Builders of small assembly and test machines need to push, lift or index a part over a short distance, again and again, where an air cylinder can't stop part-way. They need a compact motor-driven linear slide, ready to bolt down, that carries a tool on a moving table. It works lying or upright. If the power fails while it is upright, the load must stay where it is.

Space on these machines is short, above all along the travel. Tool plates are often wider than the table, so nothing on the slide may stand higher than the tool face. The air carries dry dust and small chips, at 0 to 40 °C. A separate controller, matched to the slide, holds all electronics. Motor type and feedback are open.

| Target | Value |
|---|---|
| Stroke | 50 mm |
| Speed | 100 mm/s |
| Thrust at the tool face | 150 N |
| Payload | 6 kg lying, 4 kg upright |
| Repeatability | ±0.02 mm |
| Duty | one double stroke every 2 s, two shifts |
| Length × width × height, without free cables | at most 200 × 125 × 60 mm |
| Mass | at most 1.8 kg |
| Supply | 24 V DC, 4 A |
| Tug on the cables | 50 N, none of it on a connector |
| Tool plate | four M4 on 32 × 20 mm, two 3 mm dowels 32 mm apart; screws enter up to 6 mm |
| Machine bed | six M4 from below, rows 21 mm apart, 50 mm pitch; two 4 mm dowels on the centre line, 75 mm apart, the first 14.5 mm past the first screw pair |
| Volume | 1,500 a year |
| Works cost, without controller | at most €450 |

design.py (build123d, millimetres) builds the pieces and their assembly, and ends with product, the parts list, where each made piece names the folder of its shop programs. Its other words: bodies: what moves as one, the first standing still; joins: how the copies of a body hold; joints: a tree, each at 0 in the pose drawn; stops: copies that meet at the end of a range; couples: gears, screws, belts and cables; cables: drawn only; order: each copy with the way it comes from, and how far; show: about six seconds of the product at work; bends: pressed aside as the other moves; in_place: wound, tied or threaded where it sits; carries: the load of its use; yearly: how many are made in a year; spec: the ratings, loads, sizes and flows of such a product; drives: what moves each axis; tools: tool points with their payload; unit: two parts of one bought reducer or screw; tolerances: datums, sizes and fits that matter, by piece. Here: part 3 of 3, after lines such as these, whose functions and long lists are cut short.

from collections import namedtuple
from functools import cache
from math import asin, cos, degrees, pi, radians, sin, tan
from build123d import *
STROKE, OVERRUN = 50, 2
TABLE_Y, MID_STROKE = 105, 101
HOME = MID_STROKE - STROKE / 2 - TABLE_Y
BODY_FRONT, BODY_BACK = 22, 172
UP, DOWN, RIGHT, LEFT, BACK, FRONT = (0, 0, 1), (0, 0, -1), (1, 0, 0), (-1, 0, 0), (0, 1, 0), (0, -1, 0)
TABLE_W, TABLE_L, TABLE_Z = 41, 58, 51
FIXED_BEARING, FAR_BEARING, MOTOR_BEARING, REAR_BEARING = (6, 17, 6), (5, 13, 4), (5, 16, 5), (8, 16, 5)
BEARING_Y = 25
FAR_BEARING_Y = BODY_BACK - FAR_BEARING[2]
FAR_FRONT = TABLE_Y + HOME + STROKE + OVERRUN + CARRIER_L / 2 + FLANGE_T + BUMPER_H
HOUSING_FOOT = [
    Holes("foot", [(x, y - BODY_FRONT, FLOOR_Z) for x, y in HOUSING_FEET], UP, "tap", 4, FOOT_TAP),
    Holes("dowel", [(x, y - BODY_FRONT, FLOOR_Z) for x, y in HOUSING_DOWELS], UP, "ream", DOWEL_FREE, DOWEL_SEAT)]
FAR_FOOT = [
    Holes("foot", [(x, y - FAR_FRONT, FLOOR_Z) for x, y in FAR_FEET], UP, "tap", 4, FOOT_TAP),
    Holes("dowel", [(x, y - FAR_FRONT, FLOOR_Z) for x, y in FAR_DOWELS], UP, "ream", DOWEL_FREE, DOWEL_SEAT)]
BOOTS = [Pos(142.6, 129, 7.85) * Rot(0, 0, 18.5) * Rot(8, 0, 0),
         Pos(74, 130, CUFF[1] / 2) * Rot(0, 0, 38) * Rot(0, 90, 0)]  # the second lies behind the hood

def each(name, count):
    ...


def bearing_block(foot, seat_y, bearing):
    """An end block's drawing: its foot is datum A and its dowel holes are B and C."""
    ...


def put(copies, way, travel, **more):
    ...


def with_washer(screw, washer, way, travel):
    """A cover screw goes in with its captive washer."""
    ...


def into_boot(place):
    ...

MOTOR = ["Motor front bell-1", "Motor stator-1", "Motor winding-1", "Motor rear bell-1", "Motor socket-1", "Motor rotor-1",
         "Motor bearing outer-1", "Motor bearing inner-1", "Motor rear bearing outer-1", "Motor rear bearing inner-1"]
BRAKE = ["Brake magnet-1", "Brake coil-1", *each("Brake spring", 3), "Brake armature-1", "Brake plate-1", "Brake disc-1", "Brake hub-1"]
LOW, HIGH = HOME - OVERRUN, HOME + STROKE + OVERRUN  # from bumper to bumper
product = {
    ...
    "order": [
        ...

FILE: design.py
        *[{"group": f"side {k}", "steps": [{"put": [f"Side cover-{k}"]}, put(f"Magnet strip-{k}", UP, 10)]} for k in (1, 2)],
        put("@side 1", RIGHT, 25),  # the motor later hides its front screw: the other side and the strip open for service
        put(each("Side screw", 2), RIGHT, 15),
        put("@side 2", LEFT, 25),
        put(["Side screw-3", "Side screw-4"], LEFT, 15),
        put("Motor plate-1", FRONT, 30),
        put(each("Plate screw", 4), FRONT, 30),
        {"group": "drive", "steps": [
            {"put": MOTOR},
            {"group": "sensor", "steps": [
                {"put": ["Resolver housing-1"]},
                put("Key pin-1", FRONT, 20),
                put(["Resolver stator-1", "Resolver winding-1"], FRONT, 20)]},
            put("Resolver rotor-1", BACK, 55),
            put("@sensor", BACK, 60),
            put(each("Housing screw", 2), BACK, 30),
            put(BRAKE, BACK, 40),
            put(each("Brake screw", 3), BACK, 40),
            put("Hub set screw-1", RIGHT, 25),
            put("Hub set screw-2", UP, 25),
            put("Harness bracket-1", RIGHT, 15),
            put(each("Bracket screw", 2), RIGHT, 15)]},
        put("@drive", BACK, 30),
        put(each("Washer", 4), FRONT, 20),
        put(each("Motor screw", 4), FRONT, 30),
        put(each("Pulley", 2), FRONT, 20),
        put("Pulley set screw-1", UP, 15),
        put("Pulley set screw-2", LEFT, 15),
        put("Pulley set screw-3", RIGHT, 15),
        put("Pulley set screw-4", UP, 15),
        {"put": ["Belt-1"], "in_place": "wound"},  # endless: lifted over the rims with the motor slid in, which is then pulled with 25 N and tightened
        put(each("Strip guide", 2), UP, 20),
        put("Dust strip-1", UP, 20),
        put(each("Transit tape", 2), BACK, 120),
        put("Table cover-1", UP, 20),
        put("Near clamp-1", UP, 15),
        put("Top cap-1", UP, 25),
        put(each("Top cap screw", 2), UP, 20),
        put("Far clamp-1", UP, 10),
        put(each("End cap screw", 2), UP, 15),  # 0.6 N m, while the strip is drawn by its tail
        put("End cap-1", UP, 50),
        *with_washer("Rear screw-1", 1, BACK, 15),
        *with_washer("Rear screw-2", 2, BACK, 15),
        {"put": ["Harness plug-1"], "path": [[0, -6, 0], [15, 0, 0]]},
        {"put": ["Resolver socket-1", "Brake lead socket-1"], "path": [[0, -6, 0], [15, 0, 0]]},
        {"put": ["Resolver plug-1", "Brake lead plug-1"], "path": [[0, 6, 0], [15, 0, 0]]},
        put("Cable clamp-1", RIGHT, 10),
        put(each("Clamp screw", 2), RIGHT, 15),
        put("Motor hood-1", BACK, 60),
        *with_washer("Hood screw-1", 3, BACK, 45),
        *with_washer("Hood screw-2", 4, BACK, 45),
        put("Cable duct-1", RIGHT, 25),
        *with_washer("Duct screw-1", 5, RIGHT, 20),
        *with_washer("Duct screw-2", 6, RIGHT, 20),
        *with_washer("Mouth screw-1", 7, RIGHT, 20),
        put("Belt cover-1", FRONT, 30),
        *with_washer("Cover screw-1", 8, RIGHT, 15),
        *with_washer("Cover screw-2", 9, LEFT, 15),
        put(["Brake plug-1", "Cable plug-1"], UP, 40),
        *[put(f"Boot-{k + 1}", list(-into_boot(place)[0][1]), 15) for k, place in enumerate(BOOTS)],
    ],
    "show": [
        {"move": {"travel": LOW}, "seconds": 1.3},
        {"move": {"travel": HOME}, "seconds": 0.4},
        {"move": {"travel": HOME + STROKE}, "seconds": 1.3},
        {"move": {"travel": HOME + STROKE / 2}, "seconds": 1},
        {"move": {"travel": HOME}, "seconds": 1},
        {"move": {"travel": 0}, "seconds": 1},
    ],
    # Each block's seat is bored in the set-up that finishes its foot, and its dowel holes are reamed from the probed seat.
    # The base's floor, rail seat and four dowel holes are cut in one set-up.
    "tolerances": {"Drive housing": bearing_block(HOUSING_FOOT, BEARING_Y - BODY_FRONT, FIXED_BEARING),
                   "Far block": bearing_block(FAR_FOOT, FAR_BEARING_Y - FAR_FRONT, FAR_BEARING)},
    "spec": {"grams": 1500, "volts": 24, "mates": [["Motor plate-1", "NEMA 17"], ["Table-1", "M4"], ["Base-1", "M4"]],
             "loads": [{"on": "Table-1", "newtons": 150, "way": BACK, "at": [0, TABLE_Y, TABLE_Z]}]},
}
